We are a start-up that lends aircraft to university flight labs and student teams who write their own flight software. They need an electric quadplane: a fixed-wing drone with four lift rotors for take-off and landing, and a separate propeller for cruise. The first units must be in users' hands this season, and we expect to build ten a year.

Users fly from grass and tarmac in dry weather. They bring their own autopilot, 95 × 45 mm and 39 mm high, 73 g, and want to reach it and its plugs without taking the aircraft apart. They change batteries between flights, and carry a small sensor that is sometimes left at home. Anyone beside the aircraft must be able to stop every drive by hand while the autopilot keeps running. The aircraft travels in a van with its outer wings off, which one person removes with common hand tools.

The maker is a prototype workshop with printers, saws, lathe, mill, router, laser cutter, and composite and electronics benches. Its suppliers offer castings, mouldings, sheet metal, sintered parts, machining, tubes and model-aircraft equipment.

| Need | Target or limit |
|---|---|
| Payload | 0.3 kg |
| Supply | 14.8 V |
| Take-off mass | at most 7 kg |
| Span | at most 2.5 m |
| In the van, outer wings off | at most 2.2 m long, 1.5 m wide |
| Carried by the wing alone | from 13 m/s |
| Cruise | 15 to 20 m/s, stable in pitch with and without payload |
| Hover on one charge | at least 6 minutes |
| Or range in cruise | at least 20 km |
| Manoeuvre and gust load | twice the weight |
| Drifting landing | 28 N sideways on any one leg |
| Battery and payload | held at three times their weight |

## Design

**1. What hover and cruise ask at 7 kg**

- Weight is 7 × 9.81 = 69 N, or 17 N for each lift rotor.
- At 13 m/s the dynamic pressure is 104 Pa. A wing of 2.22 × 0.30 m, 0.666 m², then needs a lift coefficient of 69 / (104 × 0.666) = 1.0. A cambered section 15% thick can give that. The span stays inside 2.5 m.
- At twice the weight, half the wing lifts 69 N at 555 mm: 38 N m at the centre.

**2. Where the tail and the cruise propeller go**

One keel tube carries nose motor, fuselage and tail in a line. The alternative is a pusher propeller with the tail on the two lift booms. It loses twice:

- The booms lie 770 mm apart, so the stabilizer would have to bridge more than the 660 mm that it needs.
- The cruise drive weighs 183 g. Moved from 345 mm ahead of the rotors' middle to 400 mm behind it, it shifts the balance aft by 183 × 745 / 6,000 = 23 mm, more than the whole pitch margin without payload.

The lift motors stand at x ±385 and y ±490. Seen from ahead, the lift discs clear the nose propeller's disc by about 35 mm.

**3. Heading without a fin**

A fin with rudder and servo, at some 60 g, would move the balance 11 mm aft. I leave it out, and the lift rotors hold the heading, in cruise too. Their torque gives 0.02 N m per newton of thrust. Leaning them 5° outward adds sin 5° × 0.49 m = 0.043. The price is range, and little yaw control in hand at full aileron, which is to be worked out before release.

**4. A wing without moulds**

At ten aircraft a year, moulds for composite skins would delay the first units, so the panels are routed from rigid foam of 150 kg/m³. Solid panels would weigh 9,300 mm² × 2,072 mm × 150 kg/m³ = 2.9 kg. They are therefore celled from below under a 5 mm roof, and closed with a 3 mm foam skin.

Two carbon tubes, 20 × 18 and 16 × 14 mm, lie 120 mm apart and take the bending. Sharing 38 N m by stiffness, the main spar sees 38,300 × 10 / 4,032 = 95 MPa.

The outer panels part at x -760 and 418. Each has its own spar, plugged 120 mm into the main spar, and a shorter pin in the rear spar. One M3 screw through the ribs' ears keeps it on. At the right joint, seen from ahead, 43 N at 346 mm gives the outer spar 73 MPa.

**5. A keel that bends under the tail**

The tail has 0.133 m² at an arm of 1,145 mm. At 20 m/s it can load the keel with about 30 N. Every degree that the keel gives takes pitch stability away.

A second tube, 20 × 18 × 650 mm, is bonded inside the 22 mm keel where the moment is largest. At 100 GPa, 30 N then tips the tail by 2.1° instead of 2.8°, and the stress at the wing falls from 96 to 54 MPa.

Mass far aft is cut as well. Ten windows in the stabilizer, closed with film, save 40 g net, or over 7 mm of balance. The rear feet and the rear fuselage are hollowed.

**6. The battery sets the balance**

The 10 Ah pack weighs 760 g. It is strapped to the front tray with its end in a pocket under the nose deck. That puts the balance an estimated 13 mm behind the rotors' middle, and close to the middle with the payload. The deck has no place to park a pack: one forgotten across the bay would shift the balance 760 × 150 / 6,000 = 19 mm aft, beyond the pitch margin.

**7. Drives and what holds them**

| Drive | Needs | Has |
|---|---|---|
| Lift rotor, at 7 kg | 17 N, 0.34 N m | 26 N, 0.37 N m continuous, 0.52 peak |
| Aileron, 20 m/s | 245 Pa × 0.024 m² × 35 mm = 0.21 N m | 0.3 continuous, 0.6 peak |
| Elevator, 20 m/s | 245 × 0.034 × 26 mm = 0.22 N m | 0.225 continuous, 0.45 peak |

A lift motor with an 8 mm stator gives only 0.3 N m continuous, less than a hover at 7 kg takes, and one that burns out drops the aircraft. The 10 mm stator gives 0.3 × 10 / 8 = 0.37 N m for 13 g more.

The cruise motor gives up to 26 N and 0.4 N m continuous. At 9,500 rpm its 6.5 inch pitch advances 26 m/s, above the cruise range.

Each lift motor has two 4 × 9 × 4 bearings and no gearing. Full thrust bends the 16 × 14 boom by 26 × 416 = 10.8 N m at its saddle, or 65 MPa. The servos drive 36 and 26 mm levers from 20 mm arms.

Saddles, caps and mounts are sintered PA12, which is tough in all directions and softens later than PETG. Dowels set place and angle; bonds and clamps take the loads.

**8. Landing on one leg**

The legs are 18 × 16 mm carbon tubes in printed PETG tees and sockets, on foam feet. 28 N at the ground bends the leg at the tee by 28 × 250 = 7.0 N m, or 33 MPa.

**9. An open bay, and a stop that spares the autopilot**

Dry-weather use allows a bay without a hatch. The autopilot stands at the top of it. A red button on each wing tip opens the drives' switch on the power board; the 5 V converter is fed ahead of that switch.

A button on the fuselage would draw the hand between turning lift discs that are 600 mm apart. The tips lie 1,110 - 575 = 535 mm outside the discs. A push of 100 N shears the tip's 5 mm foam by 100 / (π × 37 × 5) = 0.17 MPa.

- All motors at their peak draw 4 × 32 + 48 = 176 A. Two 100 A fuses are to stand side by side. Like the drives' switch and the converter, they aren't in the model yet.
- Lift controllers of 40 A hang under the boom saddles, and the 60 A one under the belly plate.
- Supply leads for the lift controllers leave the fuselage between the spars and hang in loops under the inner wing. The lift motors' phase leads run to the booms and are tied there.
- Aileron leads run inside the wing, with a plug at each joint. Elevator and satellite leads run inside the keel.
- The stop leads lie beside the aileron leads. Their plugs latch, since a loose one would stop the drives in flight, and each of a button's two contacts has its own pair of wires. With an outer panel off, the drives can't start.

**Making**

- Routed foam: wing panels, fuselage halves, control surfaces, feet.
- Laser-cut: foam skins, liners and stabilizer; 3 mm plywood ribs, formers and trays; aluminium motor and propeller plates.
- Nylon powder: saddles, caps, mounts, tail fitting. Dowel holes that set an angle are drilled clean.
- Filament-printed PETG: tees, sockets, horns, servo covers and frames, stop bezels.
- Cut from stock: aluminium nose and torque tubes, stainless pushrods.
- Power board: made to our own layout.
- Bought: carbon tubes cut and drilled, motors, propellers, controllers, servos, battery, radios, screws.

**Assembly**

1. Bond doubler, keel saddle, formers and nose tube to the keel, and the trays to the formers.
2. Push the spars through the saddle; close the fuselage halves round them.
3. Bond the boom saddles on the bare spars, then lower the inner panels over them.
4. Fit belly plate and antennas.
5. Build each outer panel on its own tubes while they are plugged in, so that they take the spars' spacing. Bond its stop button into the tip.
6. Clamp on the booms with legs and motors; fit tail, nose motor and electronics.
7. Fit propellers and battery last.

For service, booms, tail and outer panels come off by screws, and the electronics lift out of the bay. An outer panel fits only its own aircraft.

**Check against the brief**

- Supply 14.8 V: met.
- Payload 0.3 kg: to be tested. The thrust is there, but the loaded hover and the straps are unproven.
- Mass: to be weighed. The design figure is 5.1 kg ready to fly, but with leads and payload I estimate about 6.3 kg. At 7 kg the thrust is still 104 / 69 = 1.5 times the weight.
- Span: met, 2.26 m over the stop buttons.
- Van: met, 1.93 m long and 1.34 m wide with the blades at their worst.
- Wing-borne from 13 m/s: to be tested; it needs a lift coefficient of 1.0.
- Cruise speed and pitch stability: to be tested. The estimated pitch margin is about 5% of the chord at 20 m/s without payload, and it shrinks with speed.
- Hover: to be tested. At 7 kg the lift motors need 0.34 of their 0.37 N m continuous. 135 W ideal per rotor at 50% efficiency is 73 A at 7 kg (about 45 A at 5 kg), and 8 Ah lasts 6.6 minutes.
- Range: to be tested. 118 Wh over 20 km allows 21 J per metre, which the turning lift rotors and hanging leads eat into.
- Twice the weight: the spars hold, at 95 MPa of the 300 or more that carbon tube takes. The keel's stress at its lead holes is to be worked out; the bonds are to be load-tested.
- Drifting landing: the leg tube holds, at 33 MPa. The boom's twist in its clamps, 28 × 292 = 8.2 N m, still needs a sum; tees and foam feet are to be tested.
- Grass and tarmac: to be tested, with about 155 mm under the cruise propeller and 95 mm under the lowest hanging leads.
- Battery and payload at three times their weight: to be tested. The bonds have ample room below the foam's 1 MPa or so, with 23 N on the tray's edges at 0.02 MPa and 9 N on the belly plate's tabs at 0.03 MPa, but the straps' grip is unproven.
- Autopilot access: met, in an open bay 70 mm wide with 33 mm behind the autopilot.
- Removable outer wings: met, by one M3 screw each.
- Battery change: met, by hand; the 156 mm pack has 163 mm to lift out.
- Hand stop: to be tested, once the board's circuit is drawn. Either button is to cut every drive and leave the autopilot its 5 V, and the hand stays 535 mm outside the lift discs.
- Ten a year, the first this season: not shown. No moulds are needed, but the hours for each aircraft and the first delivery date must be planned.

Weak spots that stay open before release are the thin pitch margin, which may take a larger stabilizer; an elevator servo with almost no continuous torque to spare at 20 m/s, which must give way to a stronger one; lift motors with only 8% to spare in a hover at 7 kg, which need a taller stator unless a bench run proves their rating; a stop circuit that hangs on the latches at both wing joints and on the power board, where each pair of wires needs its own plug; and booms that may pitch on the wing at about 10 Hz, to be checked against the autopilot's control loop.

design.py (build123d, millimetres) builds the pieces and their assembly, and ends with product, the parts list, where each made piece names the folder of its shop programs. Its other words: bodies: what moves as one, the first standing still; joins: how the copies of a body hold; joints: a tree, each at 0 in the pose drawn; holds_by: the pair that keeps a setting, or hand, or load; stops: copies that meet at the end of a range; loops: pins that close a linkage; cables: drawn only; order: each copy with the way it comes from, and how far; show: about six seconds of the product at work; carries: the load of its use; yearly: how many are made in a year; spec: the ratings, loads, sizes and flows of such a product; drives: what moves each axis; tools: tool points with their payload; balances: it walks, flies, swims or balances. Part 1 of 3:

FILE: design.py
"""Electric VTOL quadplane: foam wing and fuselage on a tube frame, four lift rotors and a tractor propeller."""
import functools
import math
from collections import namedtuple

from build123d import *


# ---- Frame: x along the span, the nose toward -y, the origin under the middle of the lift rotors
SIDES = (-1, 1)  # left, right
TUBE_Z = 292  # booms and keel cross y = 0 at this height
BOOM_X, MOTOR_Y, LEG_Y = 385, 490, 340
BOOM_D, LEG_D, TUBE_WALL = 16, 18, 1
PLAY, SLIDE = 0.2, 0.1  # of a printed, cut or routed seat round its tube; of a tube that slides in another
M3, M3_CLOSE, M3_CLEAR, WASHER = 3, 3.2, 3.4, 0.5
PLY = 3
PIN, CLAMP_PIN, PIN_PLAY, SHORT_PIN, LONG_PIN = 2, 3, 0.05, 22, 28  # dowels through the tubes set each fitting's place and angle

# ---- Wing, from its leading edge and its flat underside
WING_Y, WING_Z = -126, 304
CHORD, TRAILING_EDGE = 300, 3
WING_TOP = [(0, 12), (7, 25), (30, 37), (60, 43), (90, 45), (150, 40), (210, 28)]  # after NACA 4415, straight behind the last point
CHIN = 20  # where the round nose meets the underside
CEILING = [(30, 31), (86, 40), (250, 9)]  # front, crown, rear: a solid core of the shop's foam would weigh 2.9 kg, so it is celled under a 5 mm roof
CELL, WEB, CELL_R = 52, 5, 6
CELL_PITCH = CELL + WEB
SHORT, LONG = 6, 12  # cells in a panel
INNER_CELL_TO, OUTER_CELL_TO = CEILING[-1][0], 216
SKIN, SKIN_FROM, SKIN_LAP = 3, 23, 8
RIB_HOLES = [(42, 20, 26), (134, 20, 28), (168, 17, 24), (228, 11, 14), (250, 8, 9)]  # y, z, diameter
RIB_ARCS = (0, 0.03, 0.06, 0.08, 0.1, 0.13, 0.16, 0.21, 0.26, 0.36, 0.46, 0.6, 0.74, 0.87, 1)  # ends and middles, as parts of the section's curve
EAR_Y, EAR = 32, 7  # under the two ribs of a joint, for the screw that keeps the outer panel on
Way = namedtuple("Way", "y z d")
MAIN_SPAR, REAR_SPAR, LEAD_WAY = Way(80, 20, 20), Way(200, 13, 16), Way(107, 14, 12)
OUTER_SPAR, INCIDENCE_PIN = (spar._replace(d=spar.d - 2 * TUBE_WALL) for spar in (MAIN_SPAR, REAR_SPAR))  # they plug into the ends of the two spars
WAYS, OUTER_WAYS = (MAIN_SPAR, REAR_SPAR, LEAD_WAY), (OUTER_SPAR, INCIDENCE_PIN, LEAD_WAY)
OUTER_SPAR_LENGTHS, SPAR_PLUGGED, PIN_LENGTH, PIN_PLUGGED = (360, 700), 120, 200, 70
SERVO_WEB, SERVO_GAP = 3, (182, 16)  # the web, counted from the tip, that is notched for the servo; rear edge and height of the notch

# ---- Control surfaces, hung on tape along their top edges
HINGE_Y, HINGE_GAP, BEVEL, THROW = 230, 0.5, 32, 25
AILERON, AILERON_GAP, NOTCH_R = 344, 3, 3
TAPE_WIDTH, TAPE = 24, 0.15
Horn = namedtuple("Horn", "hole start")
AILERON_HORN, ELEVATOR_HORN = Horn((9, -13.5), 17), Horn((2, -21), 4)  # from the hinge line and the underside
HORN_LENGTH, HORN_WIDTH, HORN_SUNK, HORN_BASE, HORN_R = 22, 14, 1, 2.5, 3
LEVER, HORN_ROOT, HORN_TIP, SERVO_ARM = 2, 4, 5, 20  # thickness of horn and arm, of the horn up to so far from its hole; radius of the arm
ROD_D, ROD_THREAD, LINK, LINK_PIN = 2, 12, 90, 1.5  # M2 at both ends; from pin to pin
CLEVIS, CLEVIS_SLOT, ROD_FROM = (6, 20, 4.4), 9, 12  # width, length from the pin, height; half a turn on the rod trims by 0.2
LINK_HOLE = LINK_PIN + PIN_PLAY
PIN_HEAD, PIN_GROOVE, PIN_SHANK = (3, 0.6), (1.2, 0.34), 7.5  # of a clevis pin: diameter and width of its head and of its groove to DIN 6799; length under the head
CLIP_D, CLIP_MOUTH, CLIP = 3.2, 1, 0.3  # E-clip DIN 6799 1.2
SERVO_CASE, SERVO_MIDDLE = (26, 29, 13), (-20, -8)  # from the hub of the arm
SERVO_LUG_X, SERVO_LUG, SERVO_HOLES, SERVO_PILOT = -12, 2, 35, 1.7
SERVO_LEAD, COUPLING = (SERVO_MIDDLE[0] - 9, SERVO_MIDDLE[1] - SERVO_CASE[1] / 2, 1.5), (22, 8, 3)  # where the lead leaves; its plug and socket
STOP_COUPLING, STOP_COUPLING_OUT, STOP_LANE = (22, 8, 4), 26, 4  # the stop lead's plug and socket; how far outside the wing's joint they hang, and how far above the servo's lead
COVER, COVER_MIDDLE, FRAME_BAND, FRAME_FLANGE = (54, 62, 2), (-14, -6), 6, 2

# ---- Tail
TAIL_Y, TAIL_Z = 1044, 214
TAIL_SPAN, STABILIZER, ELEVATOR = 660, 150, 52
TAIL_SPAR, TAIL_SPAR_WALL = 5, 0.5  # the foam lies flush between two square tubes; 145 apart, they keep it from twisting
TAIL_WINDOWS, TAIL_WINDOW, TAIL_RIB, TAIL_ROOT = 5, (48, 130, 5), 8, 48  # on each side of the solid middle; width, length and corner radius; they keep the tail light
FILM, FILM_FROM = 0.025, TAIL_ROOT - TAIL_RIB  # white film closes both faces, and leaves the middle bare for the fitting's bond
ELEVATOR_FLAT, ELEVATOR_EDGE, ELEVATOR_HORN_X = 14, 2, -47
TORQUE_TUBE, TORQUE_WALL, TORQUE_Y, TORQUE_LENGTH = 3, 0.4, 8, 640  # let into the elevator, over its horn
FITTING_WIDTH, FITTING_NOSE, FITTING_LIP, FITTING_WALL = 42, 8, 14, 1.6
FITTING_SPINE, FITTING_WEB, FITTING_PAD = 12, 4, (30, 10)

# ---- Keel and fuselage: s along the keel, h above it
KEEL_SLOPE = 5
KEEL_D, KEEL_FROM, KEEL_TO, KEEL_SLIT = 22, -280, 820, (1.5, 50)  # the rear end is slit, so that the collar closes it on the tail tube
INNER_D, TAIL_WALL = 20, 0.5  # nose tube and tail tube slide into the keel
NOSE_TUBE, TAIL_TUBE = (-314, -160), (750, 1095)
DOUBLER_FROM, DOUBLER_LENGTH = NOSE_TUBE[1] + 1, 650  # a second tube in the keel, where the tail's load bends it most; clear of the nose tube's end, since a dowel places each
NOSE_BOLT_S, RECEIVER_S = -299, 800
NOSE_PIN_S, SADDLE_PIN_S, FITTING_S = -235, -48, 1065
PIN_HOLE, BOLT_GRIP = 3.1, 25  # the two cross bolts set the angle and keep the piece on; a bond and a clamp take the loads
LEAD_HOLES_S, LEAD_HOLE, BUSH_WALL = (298, 738), 9, 1.2  # with grommets, and a bush in each end of the tail tube
BODY_HALF, BODY_TO, BELLY, DECK_FRONT, DECK_REAR = 68, 365, -28, 72, 88
BODY_RADII, BODY_EDGE = (55, 20, 28, 22), 4  # nose top, tail top, tail bottom, nose bottom; round the side wall
BAY_HALF, BAY_FROM, BAY_TO, BAY_FLOOR, BAY_R = 35, -225, 310, -16, 9
NOSE_POCKET = (-247, -217, 6, 68)  # s from and to, h from and to: the battery's front end lies under the deck, with 2 of headroom
WALL_HOLLOW, TAIL_HOLLOW, HOLLOW_R, HOLLOW_WALL = (168, 301, -7, 75), (316, 358, 16, 81), 14, 6  # the shop's foam is heavy
LINER_LAP = 4  # a liner closes each wall's hollow
OUTLET_S, OUTLET_H, OUTLET = 24, -3, (64, 18)  # for the leads to the booms
STOP_AT, STOP_THREAD, STOP_NUT, STOP_TRAVEL = (86, 23), 19, 22, 3  # y and z in each wing tip
BEZEL_D, BEZEL_FLANGE, BEZEL_FACE, BEZEL_DEPTH = 31, 37, 2, 12
TRAY_H, FRONT_TRAY, REAR_TRAY = 15, (-245, -66), (85, 283)  # the front one also takes a flat pack of 175 x 68 x 38
STRAP_X, STRAP, STRAP_WIDTH = 24, 1.5, 16
STRAPS_S, PAYLOAD_STRAPS_S = (-190, -110), (-238, -180)  # round the battery on the front tray; round the payload under the belly plate
BELLY_FORMERS_S, FORMERS_S, TAB_X, TAB = (-212, -150), (104, 255), 22, 10
BELLY_PLATE, BELLY_GAP, BELLY_LEG, BELLY_TAB = (-36, 59, -255, -140), 4, 36, 24  # x from and to, s from and to; it hangs on two formers, with air over it
ANTENNA_S, ANTENNA_X, ANTENNA_PLATE = 187, 15, (64, 36)  # under the belly
FLOOR_GAPS = [*[(s - 4, s + 4, BELLY_LEG / 2 + 1) for s in BELLY_FORMERS_S], (-136, -104, 30), (ANTENNA_S - 10, ANTENNA_S + 10, 24)]  # s from and to, half width: for legs, leads and antennas
BELLY_H = BELLY - BELLY_GAP - PLY
TRAY_TOP = TRAY_H + PLY

# ---- Saddles, mounts and legs
CLAMP_LENGTH, CLAMP_GAP, CLAMP_WALL, CLAMP_EAR, CLAMP_SCREW_OUT, CLAMP_SCREW_Y, CLAMP_OUT = 26, 1, 3, 6, 5, 8, 9.5
CLAMP_Y = 60
SADDLE_GROOVE, CAP_GROOVE = 3.4, 4  # round the boom's dowel, so that the clamp closes on the boom; the saddle's sets the angle
SADDLE_WALL, LUG_WALL, LUG_WIDTH, GLUE_PORT, SLEEVE = 4, 3, 20, 3, 32
INSERT_D, INSERT_LENGTH = 4, 6
LIFT_ESC, ESC_X, SHELF, SHELF_H = (25, 55, 8), 32, 2.5, 8
TIE, TIE_WIDTH, REAR_TIE_Y, MOTOR_TIE_Y = 1, 3.6, 230, 402
MOUNT_R, MOUNT_PLATE_D, MOUNT_PLATE, MOUNT_FROM, MOUNT_TO, BOOM_END = 11, 36, 5, 17, 54, 20
PINCH_Y, PINCH_Z, PINCH_WIDTH, PINCH_SLIT = 43, -14.5, 10, 2.5
MOUNT_PIN_Y, LIMITER_D = 28, 5
CANT = 5  # the lift rotors lean outward, so that their thrust adds to their torque in yaw
TEE_R, TEE_LENGTH, TEE_DROP, LEG_TOP = 12.5, 36, 42, 12
FOOT, FOOT_R, FOOT_EDGE = (110, 72, 45), 6, 3
FOOT_CELLS, FOOT_CELL, FOOT_CELL_R, FOOT_WEB = (3, 2), (28, 27, 37), 9, 6  # the rear feet are celled from below, since they lie behind the centre of gravity
SOCKET_PLATE, SOCKET_R, SOCKET_SUNK, SOCKET_HEIGHT = (50, 34, 3), 10, 2, 16
NOSE_S, DOWN_THRUST, NOSE_FLANGE = -322, 2, 7
CROSS_R, CROSS_ARM, CROSS_HUB, CROSS_THICK, SHAFT_CLEAR = 26, 10, 34, 3, 10
COLLAR, COLLAR_PINCH, PLATFORM_D, PLATFORM_H, PLATFORM = (-8, 20), (13, -17.5), 36, 16, 2  # from and to, and the pinch screw, from the cross bolt

# ---- Motors and propellers
Motor = namedtuple("Motor", "d stack top seat shaft bearing holes")
LIFT = Motor(45, (9.5, 19.5), 26, 28, 4, (9, 4), PolarLocations(12.5, 4, 45).local_locations)  # four M3 on a 25 mm circle; 684 bearings
CRUISE = Motor(42, (9.5, 27.5), 34, 37, 5, (11, 5), [Pos(9.5, 0), Pos(0, 12.5), Pos(-9.5, 0), Pos(0, -12.5)])  # M3 in a 19 x 25 cross; 685 bearings
MOTOR_BASE, SPOKES, HUB_D = 6, 6, 18
TEETH, MAGNETS = 12, 14
PROP_SCREWS, PROP_PLATE, STUD_D, STUD = 12, 2, 6, 22
LIFT_HUB, CRUISE_HUB = (24, 6), (22, 11)
LIFT_BLADE = [(8, 13, 0, 4.6), (26, 19, 13, 4.4), (50, 31, 19, 3.4), (80, 36, 15, 2.8), (120, 32, 11, 2.2), (160, 23, 8, 1.6), (190, 13, 7, 1.2)]  # radius, chord, twist, thickness
CRUISE_BLADE = [(6, 13, 20, 7), (24, 19, 32, 6), (45, 31, 29, 4.4), (70, 34, 21, 3.4), (105, 29, 14, 2.6), (140, 20, 11, 1.8), (165, 11, 9, 1.2)]
BLADE_FOIL = [(-0.5, 0.08), (-0.2, 0.38), (0.15, 0.5), (0.4, 0.33), (0.5, 0), (0.4, -0.3), (0.15, -0.42), (-0.2, -0.3), (-0.5, -0.08)]  # in chords and thicknesses
PROP_ANGLE, FULL_THRUST = 87, 26  # degrees; newtons of each motor

# ---- Electrics
BOARD, BOARD_S, BOARD_HOLES, SPACER = (60, 96, 1.6), 134, (50, 88), 6
Plug = namedtuple("Plug", "length width height pitch pin")
XT60, QS8 = Plug(15.8, 8.2, 12, 7.2, 4.5), Plug(26, 13, 30, 13, 0)  # AMASS XT60 and Qisheng QS8
SHROUD, PLUG_GRIP = 0.9, 0.02  # a socket's wall; how much wider its plug is
XA4, PH6 = Plug(12.5, 6.4, 7.6, 2.5, 0), Plug(13.9, 4.5, 6, 2, 0)  # JST XA, which latches, and PH
OUTLETS = [(-13, -38), (13, -38), (-13, -10), (13, -10), (0, -24)]  # rear left, rear right, front left, front right, cruise
INLET, INLET_HOLE, STOP_SOCKETS, PILOT_SOCKET = (0, 42), 5.5, [(-24, 12), (24, 12)], (-25.5, 31)
BATTERY_SOCKET_AT, SOCKET_PAD = (-51, 150), (20, 26)  # x and s: on its leads, on top of the left wall
PILOT_S, STAND, STAND_LEGS, STAND_LEG = 230, (64, 96), (54, 84), 30
STAND_H = TRAY_TOP + STAND_LEG + PLY
BOARD_STANDOFF, STAND_STANDOFF, STANDOFF_STUD = (SPACER, 5), (STAND_LEG, 8), 8  # length and depth of thread; board and stand come off from above
CARRIER, CUBE, PAD = (44.3, 94.5, 17), (38.4, 38.4, 22), 2
SERVO_PLUG, PLUG_SUNK, RAIL_PITCH = (2.4, 7.8, 14), 4, 2.54  # one servo rail of 16 columns, in the carrier's rear end
SERVO_PORTS = [(column - 7.5) * RAIL_PITCH for column in (3, 12, 2, 13, 4, 11, 10, 7, 15)]  # four lift controllers, two ailerons, cruise controller, elevator, radio
POWER_PLUG, SATELLITE_PLUG, DATA_PLUG = (14, 5.5, 8), (12.5, 4.2, 8), (10, 4.2, 8)  # Molex CLIK-Mate 2.0, 6 ways; JST GH, 8 and 6 ways
DATA_PORTS = [(POWER_PLUG, (0, -30)), (SATELLITE_PLUG, (8, 32)), (DATA_PLUG, (-12, 32))]  # power, satellite receiver, telemetry
CRUISE_ESC, CRUISE_ESC_AT, CRUISE_TIE = (30, 56, 11), (44, -209), 13  # x and s under the belly plate, in the propeller's wash; its ties from the middle
WHIP, WHIP_STUD, DIPOLE = (10, 105), (6.35, 10), (4, 70)  # the stud is an SMA bulkhead, 1/4-36
BULLET_PIN, BULLET_SLEEVE, BULLET_PITCH = (3.5, 8), (5, 12), 6  # 3.5 mm bullet plugs on the motors' leads
RADIO, RADIO_AT, MODEM, MODEM_AT = (20, 40, 9), (14, 222), (28, 53, 11), (-14, 222)
PUCK_D, PUCK = 46, 12
BATTERY, BATTERY_S = (156, 46, 48), -167  # on the front tray, with its end in the nose pocket
BALANCE_PLUG, BALANCE_AT = (4, 15, 8), (14, -74, 24)  # JST XH, five pins, hanging on its lead behind the battery; x, s and h

UP = (Align.CENTER, Align.CENTER, Align.MIN)
DOWN = (Align.CENTER, Align.CENTER, Align.MAX)
CUT = Mode.SUBTRACT

# ---- Places that follow from the sizes
KEEL = Pos(0, 0, TUBE_Z) * Rot(-KEEL_SLOPE, 0, 0)
NOSE = KEEL * Pos(0, NOSE_S, 0) * Rot(90 + DOWN_THRUST, 0, 0)
TAIL = Pos(0, TAIL_Y, TAIL_Z)
WING = Pos(0, WING_Y, WING_Z)
HALF_SPAN = BODY_HALF + (SHORT + LONG) * CELL_PITCH + 2 * WEB + 2 * PLY
AILERON_X = HALF_SPAN - AILERON / 2
TOP_SLOPE = (TRAILING_EDGE - WING_TOP[-1][1]) / (CHORD - WING_TOP[-1][0])
DECK_SLOPE = (DECK_REAR - DECK_FRONT) / (BODY_TO - KEEL_FROM)
SERVO_Y = HINGE_Y + AILERON_HORN.hole[0] - LINK
BOARD_H = TRAY_TOP + SPACER
LEG_Z = FOOT[2] - SOCKET_SUNK + SOCKET_PLATE[2]
SERVO_FLOOR = -SERVO_CASE[2] / 2
ELEVATOR_HUB_Z = SERVO_FLOOR - COVER[2]
ROD_RISE = math.degrees(math.asin((ELEVATOR_HORN.hole[1] - ELEVATOR_HUB_Z + SERVO_ARM) / LINK))
ELEVATOR_HUB = Pos(ELEVATOR_HORN_X, STABILIZER + ELEVATOR_HORN.hole[0] - LINK * math.cos(math.radians(ROD_RISE)), ELEVATOR_HUB_Z)  # in the tail's frame
LEADS_DOWN = Rot(0, 0, -90)  # the cruise motor on its plate


def panel_length(cells):
    return cells * CELL_PITCH + WEB


def wing_height(y):
    """Of the straight rear part of the section."""
    return TRAILING_EDGE - TOP_SLOPE * (CHORD - y)


def deck_height(s):
    return DECK_FRONT + DECK_SLOPE * (s - KEEL_FROM)


def way_from(frame, way):
    """Where a spar or the lead way crosses the y-z plane of a frame."""
    at = (frame.inverse() * WING * Pos(0, way.y, way.z)).position
    return at.Y, at.Z


def across(y, z):
    """A place whose z axis points along the span."""
    return Pos(0, y, z) * Rot(0, 90, 0)


def grid(size, y=0, x=0):
    return [(x + i * size[0] / 2, y + j * size[1] / 2) for j in SIDES for i in SIDES]


def window(x0, x1, y0, y1, radius, grow=0):
    with BuildSketch() as opening:
        with Locations(((x0 + x1) / 2, (y0 + y1) / 2)):
            RectangleRounded(x1 - x0 + 2 * grow, y1 - y0 + 2 * grow, radius + grow)
    return opening.sketch


# ================================================================ wing
@functools.cache
def wing_section():
    nose = WING_TOP[0]
    with BuildSketch() as section:
        with BuildLine():
            Spline(*WING_TOP, tangents=[(0, 1), Vector(1, TOP_SLOPE).normalized()], tangent_scalars=[1, 1])
            Polyline(WING_TOP[-1], (CHORD, TRAILING_EDGE), (CHORD, 0), (CHIN, 0))
            Bezier((CHIN, 0), (CHIN / 2, 0), (0, nose[1] / 2), nose)
        make_face()
    return section.sketch


@functools.cache
def cell_section(rear):
    with BuildSketch() as section:
        with BuildLine():
            TangentArc(CEILING[1], CEILING[0], tangent=(-1, 0))
            TangentArc(CEILING[1], CEILING[2], tangent=(1, 0))
            Polyline(CEILING[-1], (CEILING[-1][0], 0), (CEILING[0][0], 0), CEILING[0])
        make_face()
        if rear < CEILING[-1][0]:
            with Locations((rear, 0)):
                Rectangle(CHORD, CHORD, align=(Align.MIN, Align.CENTER), mode=CUT)
    return section.sketch


@functools.cache
def wing_cell(rear):
    with BuildPart() as cell:
        extrude(Plane.YZ * cell_section(rear), CELL, dir=(1, 0, 0))
        fillet([e for e in cell.edges() if 1 < e.center().Z < CEILING[1][1] - 0.01], CELL_R)
    return cell.part


def cell_end(tip):
    return OUTER_CELL_TO if tip else INNER_CELL_TO


def channels(cells, tip):
    """Each way with its from and to; in an outer panel it stops in a cell."""
    length = panel_length(cells)
    if not tip:
        return [(way, 0, length) for way in WAYS]
    reaches = [panel_length(k) + CELL / 2 for k in (cells - 2, 2, cells - 1)]
    return [(way, *((0, reach) if tip > 0 else (length - reach, length))) for way, reach in zip(OUTER_WAYS, reaches)]


def servo_web(cells, tip):
    return (SERVO_WEB if tip < 0 else cells - SERVO_WEB) * CELL_PITCH


def wing_panel(cells, tip=0):
    """From its left end. tip: the side at which the wing ends and the aileron hangs."""
    length = panel_length(cells)
    with BuildPart() as panel:
        extrude(Plane.YZ * wing_section(), length, dir=(1, 0, 0))
        with Locations((0, SKIN_FROM, 0)):  # rebate for the skin
            Box(length, cell_end(tip) + SKIN_LAP - SKIN_FROM, SKIN, align=Align.MIN, mode=CUT)
        with Locations(*[(WEB + k * CELL_PITCH, 0) for k in range(cells)]):
            add(wing_cell(cell_end(tip)), mode=CUT)
        for way, start, end in channels(cells, tip):  # for the spars, and for the servo's and the stop button's leads
            with BuildSketch(Plane.YZ.offset(start)):
                with Locations((way.y, 0)):
                    SlotCenterToCenter(2 * way.z, way.d + PLAY, rotation=90)
            extrude(amount=end - start, mode=CUT)
        if tip:
            with Locations((servo_web(cells, tip), LEAD_WAY.y, 0)):
                Box(WEB, SERVO_GAP[0] - LEAD_WAY.y, SERVO_GAP[1], align=Align.MIN, mode=CUT)
            with Locations(Pos(length if tip > 0 else 0, *STOP_AT) * Rot(0, -90 * tip, 0)):  # for the stop button
                Cylinder((BEZEL_D + PLAY) / 2, WEB + BEZEL_DEPTH, align=UP, mode=CUT)
            notch = AILERON + AILERON_GAP
            with BuildSketch():  # room for the aileron; a short panel loses its whole trailing part
                with Locations((length if tip > 0 else 0, CHORD)):
                    RectangleRounded(2 * (notch if notch < length else CHORD + length), 2 * (CHORD - HINGE_Y), NOTCH_R)
            extrude(amount=CHORD, mode=CUT)
    return panel.part


def make_left_outer_panel():
    return wing_panel(SHORT, -1)


def make_left_inner_panel():
    return wing_panel(LONG)


def make_right_inner_panel():
    return wing_panel(SHORT)


def make_right_outer_panel():
    return wing_panel(LONG, 1)


PANEL_X = [-HALF_SPAN, -BODY_HALF - panel_length(LONG), BODY_HALF, HALF_SPAN - panel_length(LONG)]  # left ends
JOINT_X = [PANEL_X[1] - PLY, PANEL_X[3] - PLY]  # where the outer panels part from the centre section
SPAR_LENGTH = JOINT_X[1] - JOINT_X[0]


def wing_skin(cells, saddle_x=None, servo_x=None):
    with BuildPart() as skin:
        with BuildSketch():
            with Locations((0, SKIN_FROM + PLAY)):
                Rectangle(panel_length(cells), cell_end(servo_x) + SKIN_LAP - SKIN_FROM - 2 * PLAY, align=Align.MIN)
            if saddle_x:  # windows for the saddle's lugs, which set its place along the span
                for spar in (MAIN_SPAR, REAR_SPAR):
                    with Locations((saddle_x, spar.y)):
                        Rectangle(LUG_WIDTH + 2 * PLAY, spar.d + 2 * LUG_WALL + 2 * PLAY, mode=CUT)
            if servo_x:  # window for the servo's frame
                with Locations((servo_x + COVER_MIDDLE[0], SERVO_Y + COVER_MIDDLE[1])):
                    RectangleRounded(COVER[0] + 2 * PLAY, COVER[1] + 2 * PLAY, FRAME_BAND / 2 + PLAY, mode=CUT)
        extrude(amount=SKIN)
    return skin.part


def make_left_outer_skin():
    return wing_skin(SHORT, servo_x=-AILERON_X - PANEL_X[0])


def make_left_inner_skin():
    return wing_skin(LONG, saddle_x=-BOOM_X - PANEL_X[1])


def make_right_inner_skin():
    return wing_skin(SHORT, saddle_x=BOOM_X - PANEL_X[2])


def make_right_outer_skin():
    return wing_skin(LONG, servo_x=AILERON_X - PANEL_X[3])


def wing_rib(ways):
    """Flush with the section, which it follows in arcs, and with an ear underneath."""
    curve = wing_section().edges().filter_by(GeomType.BSPLINE)[0]
    along = [curve @ (t if (curve @ 0).X < (curve @ 1).X else 1 - t) for t in RIB_ARCS]
    with BuildPart() as rib:
        with BuildSketch():
            with BuildLine():
                for k in range(0, len(along) - 1, 2):
                    ThreePointArc(*along[k:k + 3])
                Polyline(WING_TOP[-1], (CHORD, TRAILING_EDGE), (CHORD, 0), (CHIN, 0))
            make_face()
            with Locations((EAR_Y, 0)):
                SlotCenterToCenter(2 * EAR, 2 * EAR, rotation=90)
            for y, z, d in [*RIB_HOLES, *[(way.y, way.z, way.d + PLAY) for way in ways], (EAR_Y, -EAR, M3_CLEAR)]:
                with Locations((y, z)):
                    Circle(d / 2, mode=CUT)
        extrude(amount=PLY)
    return rib.part


def make_joint_rib():
    return wing_rib(WAYS)


def make_root_rib():
    return wing_rib(OUTER_WAYS)


# ================================================================ control surfaces and tail
def flap_section(top):
    """From the hinge line; the front is bevelled away below the tape."""
    front, height = top[0]
    with BuildSketch() as section:
        Polygon((front + (height - 1) * math.tan(math.radians(BEVEL)), 0), (top[-1][0], 0), *top[::-1], (front, height - 1), align=None)
    return section.sketch


def aileron_section():
    return flap_section([(HINGE_GAP, wing_height(HINGE_Y + HINGE_GAP)), (CHORD - HINGE_Y, TRAILING_EDGE)])


def elevator_section():
    return flap_section([(HINGE_GAP, TAIL_SPAR), (ELEVATOR_FLAT, TAIL_SPAR), (ELEVATOR, ELEVATOR_EDGE)])


def horn_seat(horn, x=0, play=0.0):
    with BuildSketch() as seat:
        with Locations((x, horn.start + HORN_LENGTH / 2)):
            RectangleRounded(HORN_WIDTH + 2 * play, HORN_LENGTH + 2 * play, HORN_R + play)
    return seat.sketch


def torque_groove():
    with BuildSketch() as groove:
        with Locations((0, TORQUE_Y)):
            SlotCenterToCenter(TORQUE_LENGTH, TORQUE_TUBE + PLAY)
    return groove.sketch


def make_aileron():
    with BuildPart() as aileron:
        extrude(Plane.YZ * aileron_section(), AILERON / 2, both=True)
        extrude(horn_seat(AILERON_HORN, 0, PLAY), HORN_SUNK, mode=CUT)
    return aileron.part


def make_elevator():
    with BuildPart() as elevator:
        extrude(Plane.YZ * elevator_section(), TAIL_SPAN / 2, both=True)
        extrude(horn_seat(ELEVATOR_HORN, ELEVATOR_HORN_X, PLAY), HORN_SUNK, mode=CUT)
        extrude(torque_groove(), TORQUE_TUBE, mode=CUT)
    return elevator.part


def make_stabilizer():
    with BuildPart() as stabilizer:
        with BuildSketch():
            Rectangle(TAIL_SPAN, STABILIZER - 2 * TAIL_SPAR)
            with Locations(*[(side * (TAIL_ROOT + TAIL_WINDOW[0] / 2 + k * (TAIL_WINDOW[0] + TAIL_RIB)), 0) for side in SIDES for k in range(TAIL_WINDOWS)]):
                RectangleRounded(*TAIL_WINDOW, mode=CUT)
        extrude(amount=TAIL_SPAR)
    return stabilizer.part


def make_tail_film():
    """From its left end; folded round the front spar, and ironed onto the foam and both spars."""
    with BuildPart() as film:
        with BuildSketch(Plane.YZ):
            with Locations((-FILM, -FILM)):
                Rectangle(STABILIZER + FILM, TAIL_SPAR + 2 * FILM, align=Align.MIN)
            Rectangle(STABILIZER, TAIL_SPAR, align=Align.MIN, mode=CUT)
        extrude(amount=TAIL_SPAN / 2 - FILM_FROM)
    return film.part


def make_tail_fitting():
    """A jaw round the front spar, a spine to a pad under the rear one, and the servo's seat, on a socket that is pinned and bonded to the tail tube."""
    keel, r = TAIL.inverse() * KEEL, INNER_D / 2 + FITTING_WALL
    end, foot = (keel * Pos(0, TAIL_TUBE[1], -r)).position, (STABILIZER, -2 * FITTING_WALL)
    hub, flat = ELEVATOR_HUB.position, (Align.CENTER, Align.MIN, Align.MAX)
    with BuildPart() as fitting:
        with BuildSketch(Plane(keel * Pos(0, FITTING_S, 0) * Rot(-90, 0, 0))):
            Circle(r)
            Rectangle(FITTING_WEB, 2 * INNER_D, align=(Align.CENTER, Align.MAX))
        extrude(amount=STABILIZER, both=True)
        with BuildSketch(Plane.YZ):  # behind the tube it tapers to the rear spar
            Polygon((-FITTING_NOSE, 0), (-FITTING_NOSE, end.Z - r), (end.Y, end.Z - r), (end.Y, end.Z), foot, (STABILIZER, 0), align=None)
        extrude(amount=FITTING_WIDTH, both=True, mode=Mode.INTERSECT)
        with BuildSketch(Plane.XZ.offset(FITTING_NOSE)):
            with Locations((0, TAIL_SPAR / 2)):
                RectangleRounded(FITTING_WIDTH, TAIL_SPAR + 2 * FITTING_WALL, FITTING_WALL)
        extrude(amount=-FITTING_NOSE - FITTING_LIP)
        Box(2 * FITTING_WIDTH, STABILIZER, TAIL_SPAR + PLAY / 2, align=(Align.CENTER, Align.MIN, Align.MIN), mode=CUT)
        Box(FITTING_SPINE, STABILIZER, FITTING_WALL, align=flat)
        with Locations((0, STABILIZER - FITTING_PAD[1], 0)):
            Box(*FITTING_PAD, FITTING_WALL, align=flat)
        add(ELEVATOR_HUB * Rot(0, 180, 0) * servo_seat(window(hub.X, SERVO_LUG_X + SERVO_LUG, POSTS_Y[0] - POST[1] / 2 - 1, POSTS_Y[1] + POST[1] / 2 + 1, 1)))
        with Locations(*[(hub.X - POST_X, hub.Y + y) for y in POSTS_Y]):  # ribs from the posts to the socket
            Box(POST_X - hub.X, FITTING_WALL, POST[1], align=(Align.MIN, Align.CENTER, Align.MAX))
        with Locations(*[ELEVATOR_HUB * Rot(0, 180, 0) * hole for hole in SERVO_SCREWS]):
            Cylinder(SERVO_PILOT / 2, SERVO_LUG + POST[0], align=DOWN, mode=CUT)
        with Locations(keel * across(FITTING_S, 0)):
            Cylinder(PIN + 1, LONG_PIN)
            Cylinder((PIN + PIN_PLAY) / 2, LONG_PIN, mode=CUT)
        with Locations(keel * Pos(0, FITTING_S, 0) * Rot(-90, 0, 0)):
            Cylinder((INNER_D + PLAY) / 2, 2 * STABILIZER, mode=CUT)
    return fitting.part


def control_horn(horn, tube=0):
    """From the surface's underside, below the hinge line."""
    (y, z), under = horn.hole, HORN_SUNK - HORN_BASE
    with BuildPart() as lever:
        extrude(Plane.XY.offset(under) * horn_seat(horn), HORN_BASE)
        with BuildSketch(Plane.YZ):
            Polygon((y - 2.5, z + 2.5), (y + 2.5, z - 2.5), (horn.start + HORN_LENGTH - 2, under), (horn.start, under), align=None)
            with Locations(horn.hole):
                Circle(3.6)
                Circle(LINK_HOLE / 2, mode=CUT)
        extrude(amount=HORN_ROOT / 2, both=True)
        with Locations((0, y, z + HORN_TIP)), GridLocations(LEVER + HORN_ROOT, 0, 2, 1):  # flats for the clevis
            Box(HORN_ROOT, 2 * HORN_LENGTH, 2 * HORN_TIP, align=DOWN, mode=CUT)
        if tube:
            with Locations(across(TORQUE_Y, tube / 2)):
                Cylinder((tube + PLAY) / 2, HORN_WIDTH, mode=CUT)
    return lever.part


def make_horn():
    return control_horn(AILERON_HORN)


def make_elevator_horn():
    return control_horn(ELEVATOR_HORN, TORQUE_TUBE)


def make_torque_tube():
    return make_tube(TORQUE_TUBE, TORQUE_LENGTH, TORQUE_TUBE - 2 * TORQUE_WALL)


ROD_LENGTH = LINK - 2 * ROD_FROM


def make_pushrod():
    with BuildPart() as rod:
        Cylinder(ROD_D / 2, ROD_LENGTH, align=UP)
    return rod.part


def make_clevis():
    """From its pin; the rod comes from +y."""
    width, length, height = CLEVIS
    with BuildPart() as clevis:
        with BuildSketch(Plane.YZ):
            Rectangle(length, height, align=(Align.MIN, Align.CENTER))
            Circle(height / 2)
            Circle((LINK_PIN - PLUG_GRIP) / 2, mode=CUT)
        extrude(amount=width / 2, both=True)
        Box(LEVER + PLAY, 2 * CLEVIS_SLOT, height, mode=CUT)
        with Locations((0, length, 0)):
            Cylinder(ROD_D / 2, length - CLEVIS_SLOT - 1, rotation=(90, 0, 0), align=UP, mode=CUT)
    return clevis.part


def make_clevis_pin():
    """From the middle of the clevis; the head lies on one cheek, and the clip's groove just outside the other."""
    (neck, groove), cheek = PIN_GROOVE, CLEVIS[0] / 2
    with BuildPart() as pin:
        with Locations((0, 0, -cheek)):
            Cylinder(PIN_HEAD[0] / 2, PIN_HEAD[1], align=DOWN)
            Cylinder(LINK_PIN / 2, PIN_SHANK, align=UP)
        chamfer(pin.faces().sort_by(Axis.Z)[-1].edges(), LINK_PIN / 10)
        with BuildSketch(Plane.XY.offset(cheek + SLIDE)):
            Circle(LINK_PIN)
            Circle(neck / 2, mode=CUT)
        extrude(amount=groove, mode=CUT)
    return pin.part


def make_clevis_clip():
    """Its mouth opens toward -x."""
    with BuildPart() as clip:
        with BuildSketch():
            Circle(CLIP_D / 2)
            Circle(PIN_GROOVE[0] / 2, mode=CUT)
            Rectangle(CLIP_D, CLIP_MOUTH, align=(Align.MAX, Align.CENTER), mode=CUT)
        extrude(amount=CLIP)
    return clip.part


SERVO_SCREWS = [Pos(SERVO_LUG_X + SERVO_LUG / 2, SERVO_MIDDLE[1] + side * SERVO_HOLES / 2) * Rot(0, 90, 0) for side in SIDES]


COVER_SCREWS = grid((COVER[0] - FRAME_BAND, COVER[1] - FRAME_BAND), *COVER_MIDDLE[::-1])
POST = (8, 6, 11)
POST_X = SERVO_LUG_X - (SERVO_LUG + POST[0]) / 2
POSTS_Y = [SERVO_MIDDLE[1] + side * (SERVO_CASE[1] / 2 + PLAY + POST[1] / 2) for side in SIDES]


def servo_seat(plate):
    """Carries the servo on two posts; from the hub of the arm."""
    with BuildPart() as seat:
        extrude(Plane.XY.offset(SERVO_FLOOR) * plate, -COVER[2])
        with Locations(*[(POST_X, y, SERVO_FLOOR) for y in POSTS_Y]):
            Box(*POST, align=UP)
        with Locations(*SERVO_SCREWS):
            Cylinder(SERVO_PILOT / 2, SERVO_LUG + POST[0], align=DOWN, mode=CUT)
    return seat.part


def make_servo_cover():
    with BuildSketch() as plate:
        with Locations(COVER_MIDDLE):
            RectangleRounded(*COVER[:2], FRAME_BAND / 2)
        SlotOverall(2 * SERVO_ARM - 1, 2 * LEVER + 1, rotation=90, mode=CUT)
        with Locations(*COVER_SCREWS):
            Circle(1.25, mode=CUT)
    return servo_seat(plate.sketch)


def make_servo_frame():
    """Bonded into the wing's skin from inside; takes the cover's screws."""
    with BuildPart() as frame:
        with Locations((*COVER_MIDDLE, SERVO_FLOOR)):
            Box(*COVER[:2], SKIN, align=UP)
            fillet(frame.edges().filter_by(Axis.Z), FRAME_BAND / 2)
            with Locations((0, 0, SKIN)):
                Box(COVER[0] + FRAME_BAND, COVER[1] + FRAME_BAND, FRAME_FLANGE, align=UP)
            Box(COVER[0] - 2 * FRAME_BAND, COVER[1] - 2 * FRAME_BAND, SKIN + FRAME_FLANGE, align=UP, mode=CUT)
        with Locations(*[(x, y, SERVO_FLOOR) for x, y in COVER_SCREWS]):
            Cylinder(SERVO_PILOT / 2, SKIN + FRAME_FLANGE, align=UP, mode=CUT)
    return frame.part


def make_servo_case():
    with BuildPart() as case:
        with Locations(SERVO_MIDDLE):
            Box(*SERVO_CASE)
        with Locations((SERVO_LUG_X, SERVO_MIDDLE[1])):
            Box(SERVO_LUG, SERVO_HOLES + 6, SERVO_CASE[2] - 1)
        with Locations(*SERVO_SCREWS):
            Cylinder(1.2, SERVO_LUG, align=DOWN, mode=CUT)
        with Locations(Pos(-3, 0) * Rot(0, 90, 0)):  # gear dome and the output's bearing
            Cylinder(6, 4, align=DOWN)
            Cylinder(2.5, 10, align=DOWN, mode=CUT)
    return case.part


def make_servo_arm():
    with BuildPart() as arm:
        with BuildSketch(Plane.YZ):
            Polygon((-3.5, 0), (-2.5, -SERVO_ARM), (2.5, -SERVO_ARM), (3.5, 0), align=None)
            with Locations((0, -SERVO_ARM)):
                Circle(2.5)
                Circle(LINK_HOLE / 2, mode=CUT)
        extrude(amount=LEVER / 2, both=True)
        with Locations(Pos(LEVER / 2, 0) * Rot(0, 90, 0)):
            Cylinder(4, LEVER / 2 + 2.9, align=DOWN)
            Cylinder(2.47, LEVER / 2 + 12.9, align=DOWN)
    return arm.part


# ================================================================ fuselage and keel
def body_section():
    corners = [(KEEL_FROM, DECK_FRONT), (BODY_TO, DECK_REAR), (BODY_TO, BELLY), (KEEL_FROM, BELLY)]
    with BuildSketch() as section:
        Polygon(*corners[::-1], align=None)
        for corner, radius in zip(corners, BODY_RADII):
            fillet(section.vertices().sort_by_distance(corner)[0], radius)
    return section.sketch


def fuselage_half(side):
    """In the keel's frame, from the middle plane outward."""
    with BuildPart() as half:
        extrude(Plane.YZ * body_section(), BODY_HALF, dir=(side, 0, 0))
        fillet(half.faces().sort_by(Axis.X, reverse=side < 0)[-1].edges(), BODY_EDGE)
        with BuildSketch(Plane.YZ):  # bay
            with Locations((BAY_FROM, BAY_FLOOR)):
                RectangleRounded(BAY_TO - BAY_FROM, 2 * DECK_REAR, BAY_R, align=Align.MIN)
            add(window(*NOSE_POCKET, BAY_R))
        extrude(amount=side * BAY_HALF, mode=CUT)
        for start, end, half_width in FLOOR_GAPS:
            with Locations((0, start, 0)):
                Box(2 * half_width, end - start, -2 * BELLY, align=(Align.CENTER, Align.MIN, Align.MAX), mode=CUT)
        for hollow in (WALL_HOLLOW, TAIL_HOLLOW):
            extrude(Plane.YZ * window(*hollow, HOLLOW_R), side * (BODY_HALF - HOLLOW_WALL), mode=CUT)
        extrude(Plane.YZ * window(*WALL_HOLLOW, HOLLOW_R, LINER_LAP), side * (BAY_HALF + SKIN), mode=CUT)
        Cylinder((KEEL_D + PLAY) / 2, 4 * BODY_TO, rotation=(90, 0, 0), mode=CUT)
        with BuildSketch(Plane.YZ):
            for way in WAYS:
                with Locations(way_from(KEEL, way)):
                    Circle((way.d + PLAY) / 2)
            with Locations((OUTLET_S, OUTLET_H)):
                SlotOverall(*OUTLET)
        extrude(amount=side * BODY_HALF, mode=CUT)
    return half.part


def make_left_fuselage_half():
    return fuselage_half(-1)


def make_right_fuselage_half():
    return fuselage_half(1)


def make_bay_liner():
    with BuildPart() as liner:
        extrude(window(*WALL_HOLLOW, HOLLOW_R, LINER_LAP - PLAY), SKIN)
    return liner.part


def drilled_tube(d, wall, ends, holes, lead_holes=()):
    """Along y, from its front end. holes: station and diameter of each cross hole."""
    with BuildPart() as tube:
        with BuildSketch(Plane.XZ):
            Circle(d / 2)
            Circle(d / 2 - wall, mode=CUT)
        extrude(amount=ends[0] - ends[1])
        for s, hole in holes:
            with Locations(across(s - ends[0], 0)):
                Cylinder(hole / 2, 2 * d, mode=CUT)
        for s in lead_holes:
            with Locations((0, s - ends[0])):
                Cylinder(LEAD_HOLE / 2, d, align=UP, mode=CUT)
    return tube.part


NOSE_END = (INNER_D, TUBE_WALL, NOSE_TUBE, [(NOSE_BOLT_S, PIN_HOLE), (NOSE_PIN_S, PIN + PIN_PLAY)])
TAIL_END = (INNER_D, TAIL_WALL, TAIL_TUBE, [(RECEIVER_S, PIN_HOLE), (FITTING_S, PIN + PIN_PLAY)])


def make_keel():
    holes = [(NOSE_PIN_S, PIN + PIN_PLAY), (SADDLE_PIN_S, PIN + PIN_PLAY), (RECEIVER_S, PIN_HOLE)]
    with BuildPart() as keel:
        add(drilled_tube(KEEL_D, (KEEL_D - INNER_D - SLIDE) / 2, (KEEL_FROM, KEEL_TO), holes, LEAD_HOLES_S))
        with BuildSketch():
            with Locations((0, KEEL_TO - KEEL_FROM)):
                SlotOverall(2 * KEEL_SLIT[1], KEEL_SLIT[0], rotation=90)
        extrude(amount=-KEEL_D, mode=CUT)
    return keel.part


def make_keel_doubler():
    """Bonded in the keel, rear end first; the saddle's dowel sets its place and angle."""
    ends = (DOUBLER_FROM, DOUBLER_FROM + DOUBLER_LENGTH)
    with BuildPart() as doubler:
        add(drilled_tube(INNER_D, TUBE_WALL, ends, [(SADDLE_PIN_S, PIN + PIN_PLAY)], LEAD_HOLES_S[:1]))
        chamfer(doubler.faces().sort_by(Axis.Y)[-1].edges(), 0.3)
    return doubler.part


def make_nose_tube():
    return drilled_tube(*NOSE_END)


def make_tail_tube():
    return drilled_tube(*TAIL_END)


def make_boom():
    """The right one, from its middle; turned end for end, it is the left one."""
    with BuildPart() as boom:
        with BuildSketch(Plane.XZ):
            Circle(BOOM_D / 2)
            Circle(BOOM_D / 2 - TUBE_WALL, mode=CUT)
        extrude(amount=MOTOR_Y - BOOM_END, both=True)
        for y, pin, lean in ((CLAMP_Y, CLAMP_PIN, 0), (LEG_Y, PIN, 0), (MOTOR_Y - MOUNT_PIN_Y, PIN, CANT)):
            with Locations(*[Rot(0, lean, 0) * across(end * y, 0) for end in SIDES]):
                Cylinder((pin + PIN_PLAY) / 2, 2 * BOOM_D, mode=CUT)
    return boom.part


def former_plate(leg):
    with BuildPart() as former:
        with BuildSketch():
            with Locations((0, BAY_FLOOR)):
                Rectangle(2 * BAY_HALF, TRAY_H - BAY_FLOOR, align=(Align.CENTER, Align.MIN))
                if leg:  # down through the floor, with a tab for the belly plate
                    Rectangle(BELLY_LEG, BAY_FLOOR - BELLY_H - PLY, align=(Align.CENTER, Align.MAX))
                    Rectangle(BELLY_TAB, BAY_FLOOR - BELLY_H, align=(Align.CENTER, Align.MAX))
            Circle((KEEL_D + PLAY) / 2, mode=CUT)
            with GridLocations(2 * TAB_X, 0, 2, 1):
                Circle(7, mode=CUT)
                with Locations((0, TRAY_H)):
                    Rectangle(TAB, PLY, align=(Align.CENTER, Align.MIN))
        extrude(amount=PLY / 2, both=True)
    return former.part


def make_former():
    return former_plate(False)


def make_belly_former():
    return former_plate(True)

def tray(ends, formers, holes, windows):
    """From its front edge, with slots for the formers' tabs."""
    with BuildPart() as plate:
        with BuildSketch():
            Rectangle(2 * BAY_HALF, ends[1] - ends[0], align=(Align.CENTER, Align.MIN))
            with Locations(*[(side * TAB_X, s - ends[0]) for s in formers for side in SIDES]):
                Rectangle(TAB + PLAY, PLY + PLAY, mode=CUT)
            for x, s in holes:
                with Locations((x, s - ends[0])):
                    Circle(M3_CLEAR / 2, mode=CUT)
            with Locations((0, -ends[0])):
                for opening in windows:
                    add(window(*opening), mode=CUT)
        extrude(amount=PLY)
    return plate.part


def strap_slots(stations, width):
    return [(*sorted((side * STRAP_X, side * (STRAP_X + width))), s - STRAP_WIDTH / 2 - 1.5, s + STRAP_WIDTH / 2 + 1.5, 1) for s in stations for side in SIDES]


def make_front_tray():
    return tray(FRONT_TRAY, BELLY_FORMERS_S, [], strap_slots(STRAPS_S, BAY_HALF))


def make_rear_tray():
    air, antennas = (-15, 15, BOARD_S - 20, BOARD_S + 36, 12), (-ANTENNA_X - 3, ANTENNA_X + 3, ANTENNA_S - 4, ANTENNA_S + 6, 3)
    return tray(REAR_TRAY, FORMERS_S, grid(BOARD_HOLES, BOARD_S) + grid(STAND_LEGS, PILOT_S), [air, antennas])


CRUISE_TIES_S = [CRUISE_ESC_AT[1] + end * CRUISE_TIE for end in SIDES]


def make_belly_plate():
    """Carries the payload in two straps, and beside it the cruise controller in two ties."""
    inboard, middle = CRUISE_ESC_AT[0] - CRUISE_ESC[0] / 2, sum(BELLY_FORMERS_S) / 2
    with BuildPart() as plate:
        with BuildSketch():
            add(window(*BELLY_PLATE, 8))
            with Locations(*[(0, s) for s in BELLY_FORMERS_S]):
                Rectangle(BELLY_TAB + PLAY, PLY + PLAY, mode=CUT)
            with Locations(*[(inboard, s) for s in CRUISE_TIES_S]):
                Rectangle(PLY, TIE_WIDTH + 1, align=(Align.MAX, Align.CENTER), mode=CUT)
            for slot in strap_slots(PAYLOAD_STRAPS_S, 2 * STRAP):
                add(window(*slot), mode=CUT)
            with Locations((0, middle)):
                RectangleRounded(BELLY_TAB, 40, 8, mode=CUT)
        extrude(amount=PLY)
    return plate.part


def make_antenna_plate():
    with BuildPart() as plate:
        with BuildSketch():
            RectangleRounded(*ANTENNA_PLATE, 5)
            for side, d in zip(SIDES, (WHIP_STUD[0], DIPOLE[0])):
                with Locations((side * ANTENNA_X, 0)):
                    Circle((d + PLAY) / 2, mode=CUT)
        extrude(amount=PLY)
    return plate.part


def make_autopilot_stand():
    with BuildPart() as stand:
        with BuildSketch():
            RectangleRounded(*STAND, 5)
            with Locations(*grid(STAND_LEGS)):
                Circle(M3_CLEAR / 2, mode=CUT)
        extrude(amount=PLY)
    return stand.part


def make_stop_bezel():
    with BuildPart() as bezel:
        Cylinder(BEZEL_FLANGE / 2, BEZEL_FACE, align=UP)
        Cylinder(BEZEL_D / 2, BEZEL_DEPTH, align=DOWN)
        chamfer(bezel.faces().sort_by(Axis.Z)[0].edges() + bezel.faces().sort_by(Axis.Z)[-1].edges(), 0.5)
        with BuildSketch():  # holds the nut, so that the button is screwed in from outside
            RegularPolygon(STOP_NUT / 2 + PLAY, 6, major_radius=False)
        extrude(amount=-BEZEL_DEPTH, mode=CUT)
        Cylinder(STOP_THREAD / 2 + PLAY, BEZEL_FACE, align=UP, mode=CUT)  # 19 mm panel hole
    return bezel.part


# ================================================================ saddles, mounts and legs
def clamp_screws(y=0):
    return grid((BOOM_D + 2 * CLAMP_SCREW_OUT, 2 * CLAMP_SCREW_Y), y)


def spar_lug(d, foot):
    """Bonded round a spar that runs along x, through the port on top; it reaches down by foot."""
    with BuildPart() as lug:
        with BuildSketch(Plane.YZ):
            Circle(d / 2 + LUG_WALL)
            Rectangle(d + 2 * LUG_WALL, foot, align=(Align.CENTER, Align.MAX))
            Circle((d + PLAY) / 2, mode=CUT)
        extrude(amount=LUG_WIDTH / 2, both=True)
        chamfer([e for e in lug.edges().filter_by(GeomType.CIRCLE) if e.radius < d / 2 + PLAY], 0.7)
        Cylinder(GLUE_PORT / 2, d, align=UP, mode=CUT)
    return lug.part


def make_boom_saddle():
    """The boom lies along y in the cradle underneath, and its two pins in grooves across it."""
    top, rear = BOOM_D / 2 + SADDLE_WALL, WING_Y + REAR_SPAR.y + REAR_SPAR.d / 2 + LUG_WALL
    with BuildPart() as block:
        with BuildSketch(Plane.XY.offset(CLAMP_GAP / 2)):
            with Locations((0, -CLAMP_Y)):
                Rectangle(LUG_WIDTH, rear + CLAMP_Y, align=(Align.CENTER, Align.MIN))
            with GridLocations(0, 2 * CLAMP_Y, 1, 2):
                RectangleRounded(BOOM_D + 2 * CLAMP_OUT, CLAMP_LENGTH + 2, 3)
        extrude(amount=top - CLAMP_GAP / 2)
        with BuildSketch(Plane.XY.offset(SHELF_H)):  # for two speed controllers, with slots for their ties and windows for air
            RectangleRounded(2 * ESC_X + LIFT_ESC[0], LIFT_ESC[1] + 6, 3)
            with GridLocations(2 * ESC_X - LIFT_ESC[0] - 2 * TIE, 0, 2, 1):
                Rectangle(2 * TIE, TIE_WIDTH + 1, mode=CUT)
            with GridLocations(2 * ESC_X, LIFT_ESC[1] / 2, 2, 2):
                RectangleRounded(LIFT_ESC[0] - 8, LIFT_ESC[1] / 2 - 8, 3, mode=CUT)
        extrude(amount=SHELF)
        for spar in (MAIN_SPAR, REAR_SPAR):
            y, z = way_from(Pos(0, 0, TUBE_Z), spar)
            add(Pos(0, y, z) * spar_lug(spar.d, z - top))
        for end in SIDES:
            with Locations(*clamp_screws(end * CLAMP_Y)):
                Cylinder(INSERT_D / 2, INSERT_LENGTH + 2, align=UP, mode=CUT)
            with Locations(across(end * CLAMP_Y, 0)):
                Cylinder(SADDLE_GROOVE / 2, LONG_PIN + PLAY, mode=CUT)
        Cylinder((BOOM_D + PLAY) / 2, CHORD, rotation=(90, 0, 0), mode=CUT)
    return block.part


def make_keel_saddle():
    """Two sleeves that are pinned and bonded on the keel, with a lug for each spar and a strip between them."""
    front, rear = way_from(KEEL, MAIN_SPAR), way_from(KEEL, REAR_SPAR)
    start, end = front[0] - MAIN_SPAR.d / 2 - LUG_WALL, rear[0] + REAR_SPAR.d / 2 + LUG_WALL
    with BuildPart() as sleeve:
        with BuildSketch(Plane.XZ.offset(-start)):
            Circle(KEEL_D / 2 + CLAMP_WALL)
        extrude(amount=start - end)
        for (s, h), spar in ((front, MAIN_SPAR), (rear, REAR_SPAR)):
            add(Pos(0, s, h) * spar_lug(spar.d, h))
        Cylinder((KEEL_D + PLAY) / 2, CHORD, rotation=(90, 0, 0), mode=CUT)
        chamfer([wire.edge() for face in sleeve.faces().filter_by(Plane.XZ) for wire in face.inner_wires()], 0.7)
        extrude(Plane.YZ * window(start + SLEEVE, end - SLEEVE, -KEEL_D, KEEL_D / 2 - 1, 4), KEEL_D, both=True, mode=CUT)
        with Locations(across(SADDLE_PIN_S, 0)):
            Cylinder((PIN + PIN_PLAY) / 2, 2 * KEEL_D, mode=CUT)
    return sleeve.part


def make_boom_cap():
    with BuildPart() as cap:
        with BuildSketch(Plane.XY.offset(-CLAMP_GAP / 2)):
            RectangleRounded(BOOM_D + 2 * CLAMP_OUT, CLAMP_LENGTH, 3)
            with Locations(*clamp_screws()):
                Circle(M3_CLEAR / 2, mode=CUT)
        extrude(amount=-CLAMP_EAR)
        with BuildSketch(Plane.XZ):
            Circle(BOOM_D / 2 + CLAMP_WALL)
            with Locations((0, -CLAMP_EAR)):
                Rectangle(2 * BOOM_D, 2 * BOOM_D, align=(Align.CENTER, Align.MIN), mode=CUT)
        extrude(amount=CLAMP_LENGTH / 2, both=True)
        Cylinder((BOOM_D + PLAY) / 2, CLAMP_LENGTH, rotation=(90, 0, 0), mode=CUT)
        Cylinder(CAP_GROOVE / 2, LONG_PIN + PLAY, rotation=(0, 90, 0), mode=CUT)
    return cap.part


def lying_round(r, way):
    """A circle with a flat and two 45 degree flanks toward way, so that it prints lying down."""
    flank, flat = r * math.sqrt(0.5), r * math.tan(math.pi / 8)
    with BuildSketch() as section:
        with BuildLine():
            ThreePointArc((-flank, way * flank), (0, -way * r), (flank, way * flank))
            Polyline((flank, way * flank), (flat, way * (2 * flank - flat)), (-flat, way * (2 * flank - flat)), (-flank, way * flank))
        make_face()
    return section.sketch


def make_lift_mount():
    """From the boom's axis under the motor; the boom comes from +y, a pin sets the angle, and a screw pinches the slit sleeve."""
    with BuildPart() as mount:
        with Locations((0, MOUNT_FROM, 0)):
            Cylinder(MOUNT_R - PLAY, MOUNT_TO - MOUNT_FROM, rotation=(-90, 0, 0), align=UP)
        with Locations((0, 0, MOUNT_R)):
            Cylinder(MOUNT_PLATE_D / 2, MOUNT_PLATE, align=DOWN)
            Box(BOOM_D, BOOM_END, MOUNT_PLATE, align=(Align.CENTER, Align.MIN, Align.MAX))
        with BuildSketch(Plane.YZ):  # gusset
            Polygon((SHAFT_CLEAR / 2 + 1, MOUNT_R - MOUNT_PLATE), (MOUNT_FROM, -MOUNT_R + 2), (MOUNT_FROM, MOUNT_R - MOUNT_PLATE), align=None)
        extrude(amount=2.5, both=True)
        with BuildSketch(Plane.YZ):  # ears
            with Locations((MOUNT_FROM, 0)):
                Rectangle(MOUNT_TO - MOUNT_FROM, MOUNT_R + 2, align=(Align.MIN, Align.MAX))
            with Locations((PINCH_Y, PINCH_Z)):
                Circle(5)
                Circle(M3_CLEAR / 2, mode=CUT)
        extrude(amount=PINCH_WIDTH / 2, both=True)
        with Locations((0, BOOM_END, 0)):
            Cylinder((BOOM_D + PLAY) / 2, MOUNT_TO, rotation=(-90, 0, 0), align=UP, mode=CUT)
            with Locations((0, MOUNT_TO - BOOM_END, 0)):  # lead-in
                Cone(BOOM_D / 2, BOOM_D / 2 + 0.7, 0.7, rotation=(-90, 0, 0), align=DOWN, mode=CUT)
            Box(PINCH_SLIT, MOUNT_TO, 2 * MOUNT_R, align=(Align.CENTER, Align.MIN, Align.MAX), mode=CUT)
        with BuildSketch():
            Circle(SHAFT_CLEAR / 2)
            with Locations(*LIFT.holes):  # for metal sleeves, so that the screws don't load the nylon
                Circle((LIMITER_D - SLIDE) / 2)
        extrude(amount=MOUNT_R, mode=CUT)
        with Locations(across(MOUNT_PIN_Y, 0)):
            Cylinder((PIN + PIN_PLAY) / 2, 2 * MOUNT_R, mode=CUT)
    return mount.part


def make_leg_tee():
    with BuildPart() as tee:
        extrude(Plane.XZ * lying_round(TEE_R, 1), TEE_LENGTH / 2, both=True)
        Cylinder(TEE_R - PLAY, TEE_DROP, align=DOWN)
        with Locations((0, 0, -LEG_TOP)):
            Cylinder((LEG_D + PLAY) / 2, TEE_DROP, align=DOWN, mode=CUT)
        chamfer(tee.faces().sort_by(Axis.Z)[0].edges(), 0.5)
        extrude(Plane.XZ * lying_round((BOOM_D + PLAY) / 2, -1), TEE_LENGTH, both=True, mode=CUT)
        Cylinder((PIN + PIN_PLAY) / 2, 2 * TEE_R, rotation=(0, 90, 0), mode=CUT)
    return tee.part


def make_foot_socket():
    with BuildPart() as socket:
        with BuildSketch():
            RectangleRounded(*SOCKET_PLATE[:2], SOCKET_R)
        extrude(amount=SOCKET_PLATE[2])
        Cylinder(TEE_R, SOCKET_HEIGHT, align=UP)
        with BuildSketch(Plane.XZ):  # gussets
            with Locations((0, SOCKET_PLATE[2])):
                Trapezoid(SOCKET_PLATE[0] - 4, SOCKET_HEIGHT - SOCKET_PLATE[2] - 2, 42, align=(Align.CENTER, Align.MIN))
        extrude(amount=1.5, both=True)
        with Locations((0, 0, SOCKET_PLATE[2])):
            Cylinder((LEG_D + PLAY) / 2, SOCKET_HEIGHT, align=UP, mode=CUT)
        chamfer(socket.faces().sort_by(Axis.Z)[-1].inner_wires()[0].edges(), 0.5)
    return socket.part


def make_foot():
    with BuildPart() as block:
        with BuildSketch():
            RectangleRounded(*FOOT[:2], FOOT_R)
        extrude(amount=FOOT[2])
        chamfer(block.faces().sort_by(Axis.Z)[-1].edges(), FOOT_EDGE)
        with BuildSketch(Plane.XY.offset(FOOT[2])):
            RectangleRounded(SOCKET_PLATE[0] + 2 * PLAY, SOCKET_PLATE[1] + 2 * PLAY, SOCKET_R + PLAY)
        extrude(amount=-SOCKET_SUNK, mode=CUT)
    return block.part


def foot_cells():
    with BuildSketch() as cells:
        with GridLocations(FOOT_CELL[0] + FOOT_WEB, FOOT_CELL[1] + FOOT_WEB, *FOOT_CELLS):
            RectangleRounded(*FOOT_CELL[:2], FOOT_CELL_R)
    return cells.sketch


def make_rear_foot():
    with BuildPart() as block:
        add(make_foot())
        extrude(foot_cells(), FOOT_CELL[2], mode=CUT)
    return block.part


CROSS_HOLES = PolarLocations(CROSS_R, 4, 45).local_locations
CRUISE_HOLES = [LEADS_DOWN * hole for hole in CRUISE.holes]


def cross_outline():
    with BuildSketch() as cross:
        Circle(CROSS_HUB / 2)
        for turn in (45, -45):
            SlotCenterToCenter(2 * CROSS_R, CROSS_ARM, rotation=turn)
        fillet([v for v in cross.vertices() if math.hypot(v.X, v.Y) < CROSS_HUB / 2 + 0.1 and abs(v.Y) > 1], 3)
        with Locations(*CROSS_HOLES):
            Circle(M3_CLEAR / 2, mode=CUT)
    return cross.sketch


def make_cross_plate():
    with BuildPart() as plate:
        extrude(cross_outline(), CROSS_THICK)
        Hole(SHAFT_CLEAR / 2)
        with Locations(*CRUISE_HOLES):
            Hole(M3_CLEAR / 2)
    return plate.part
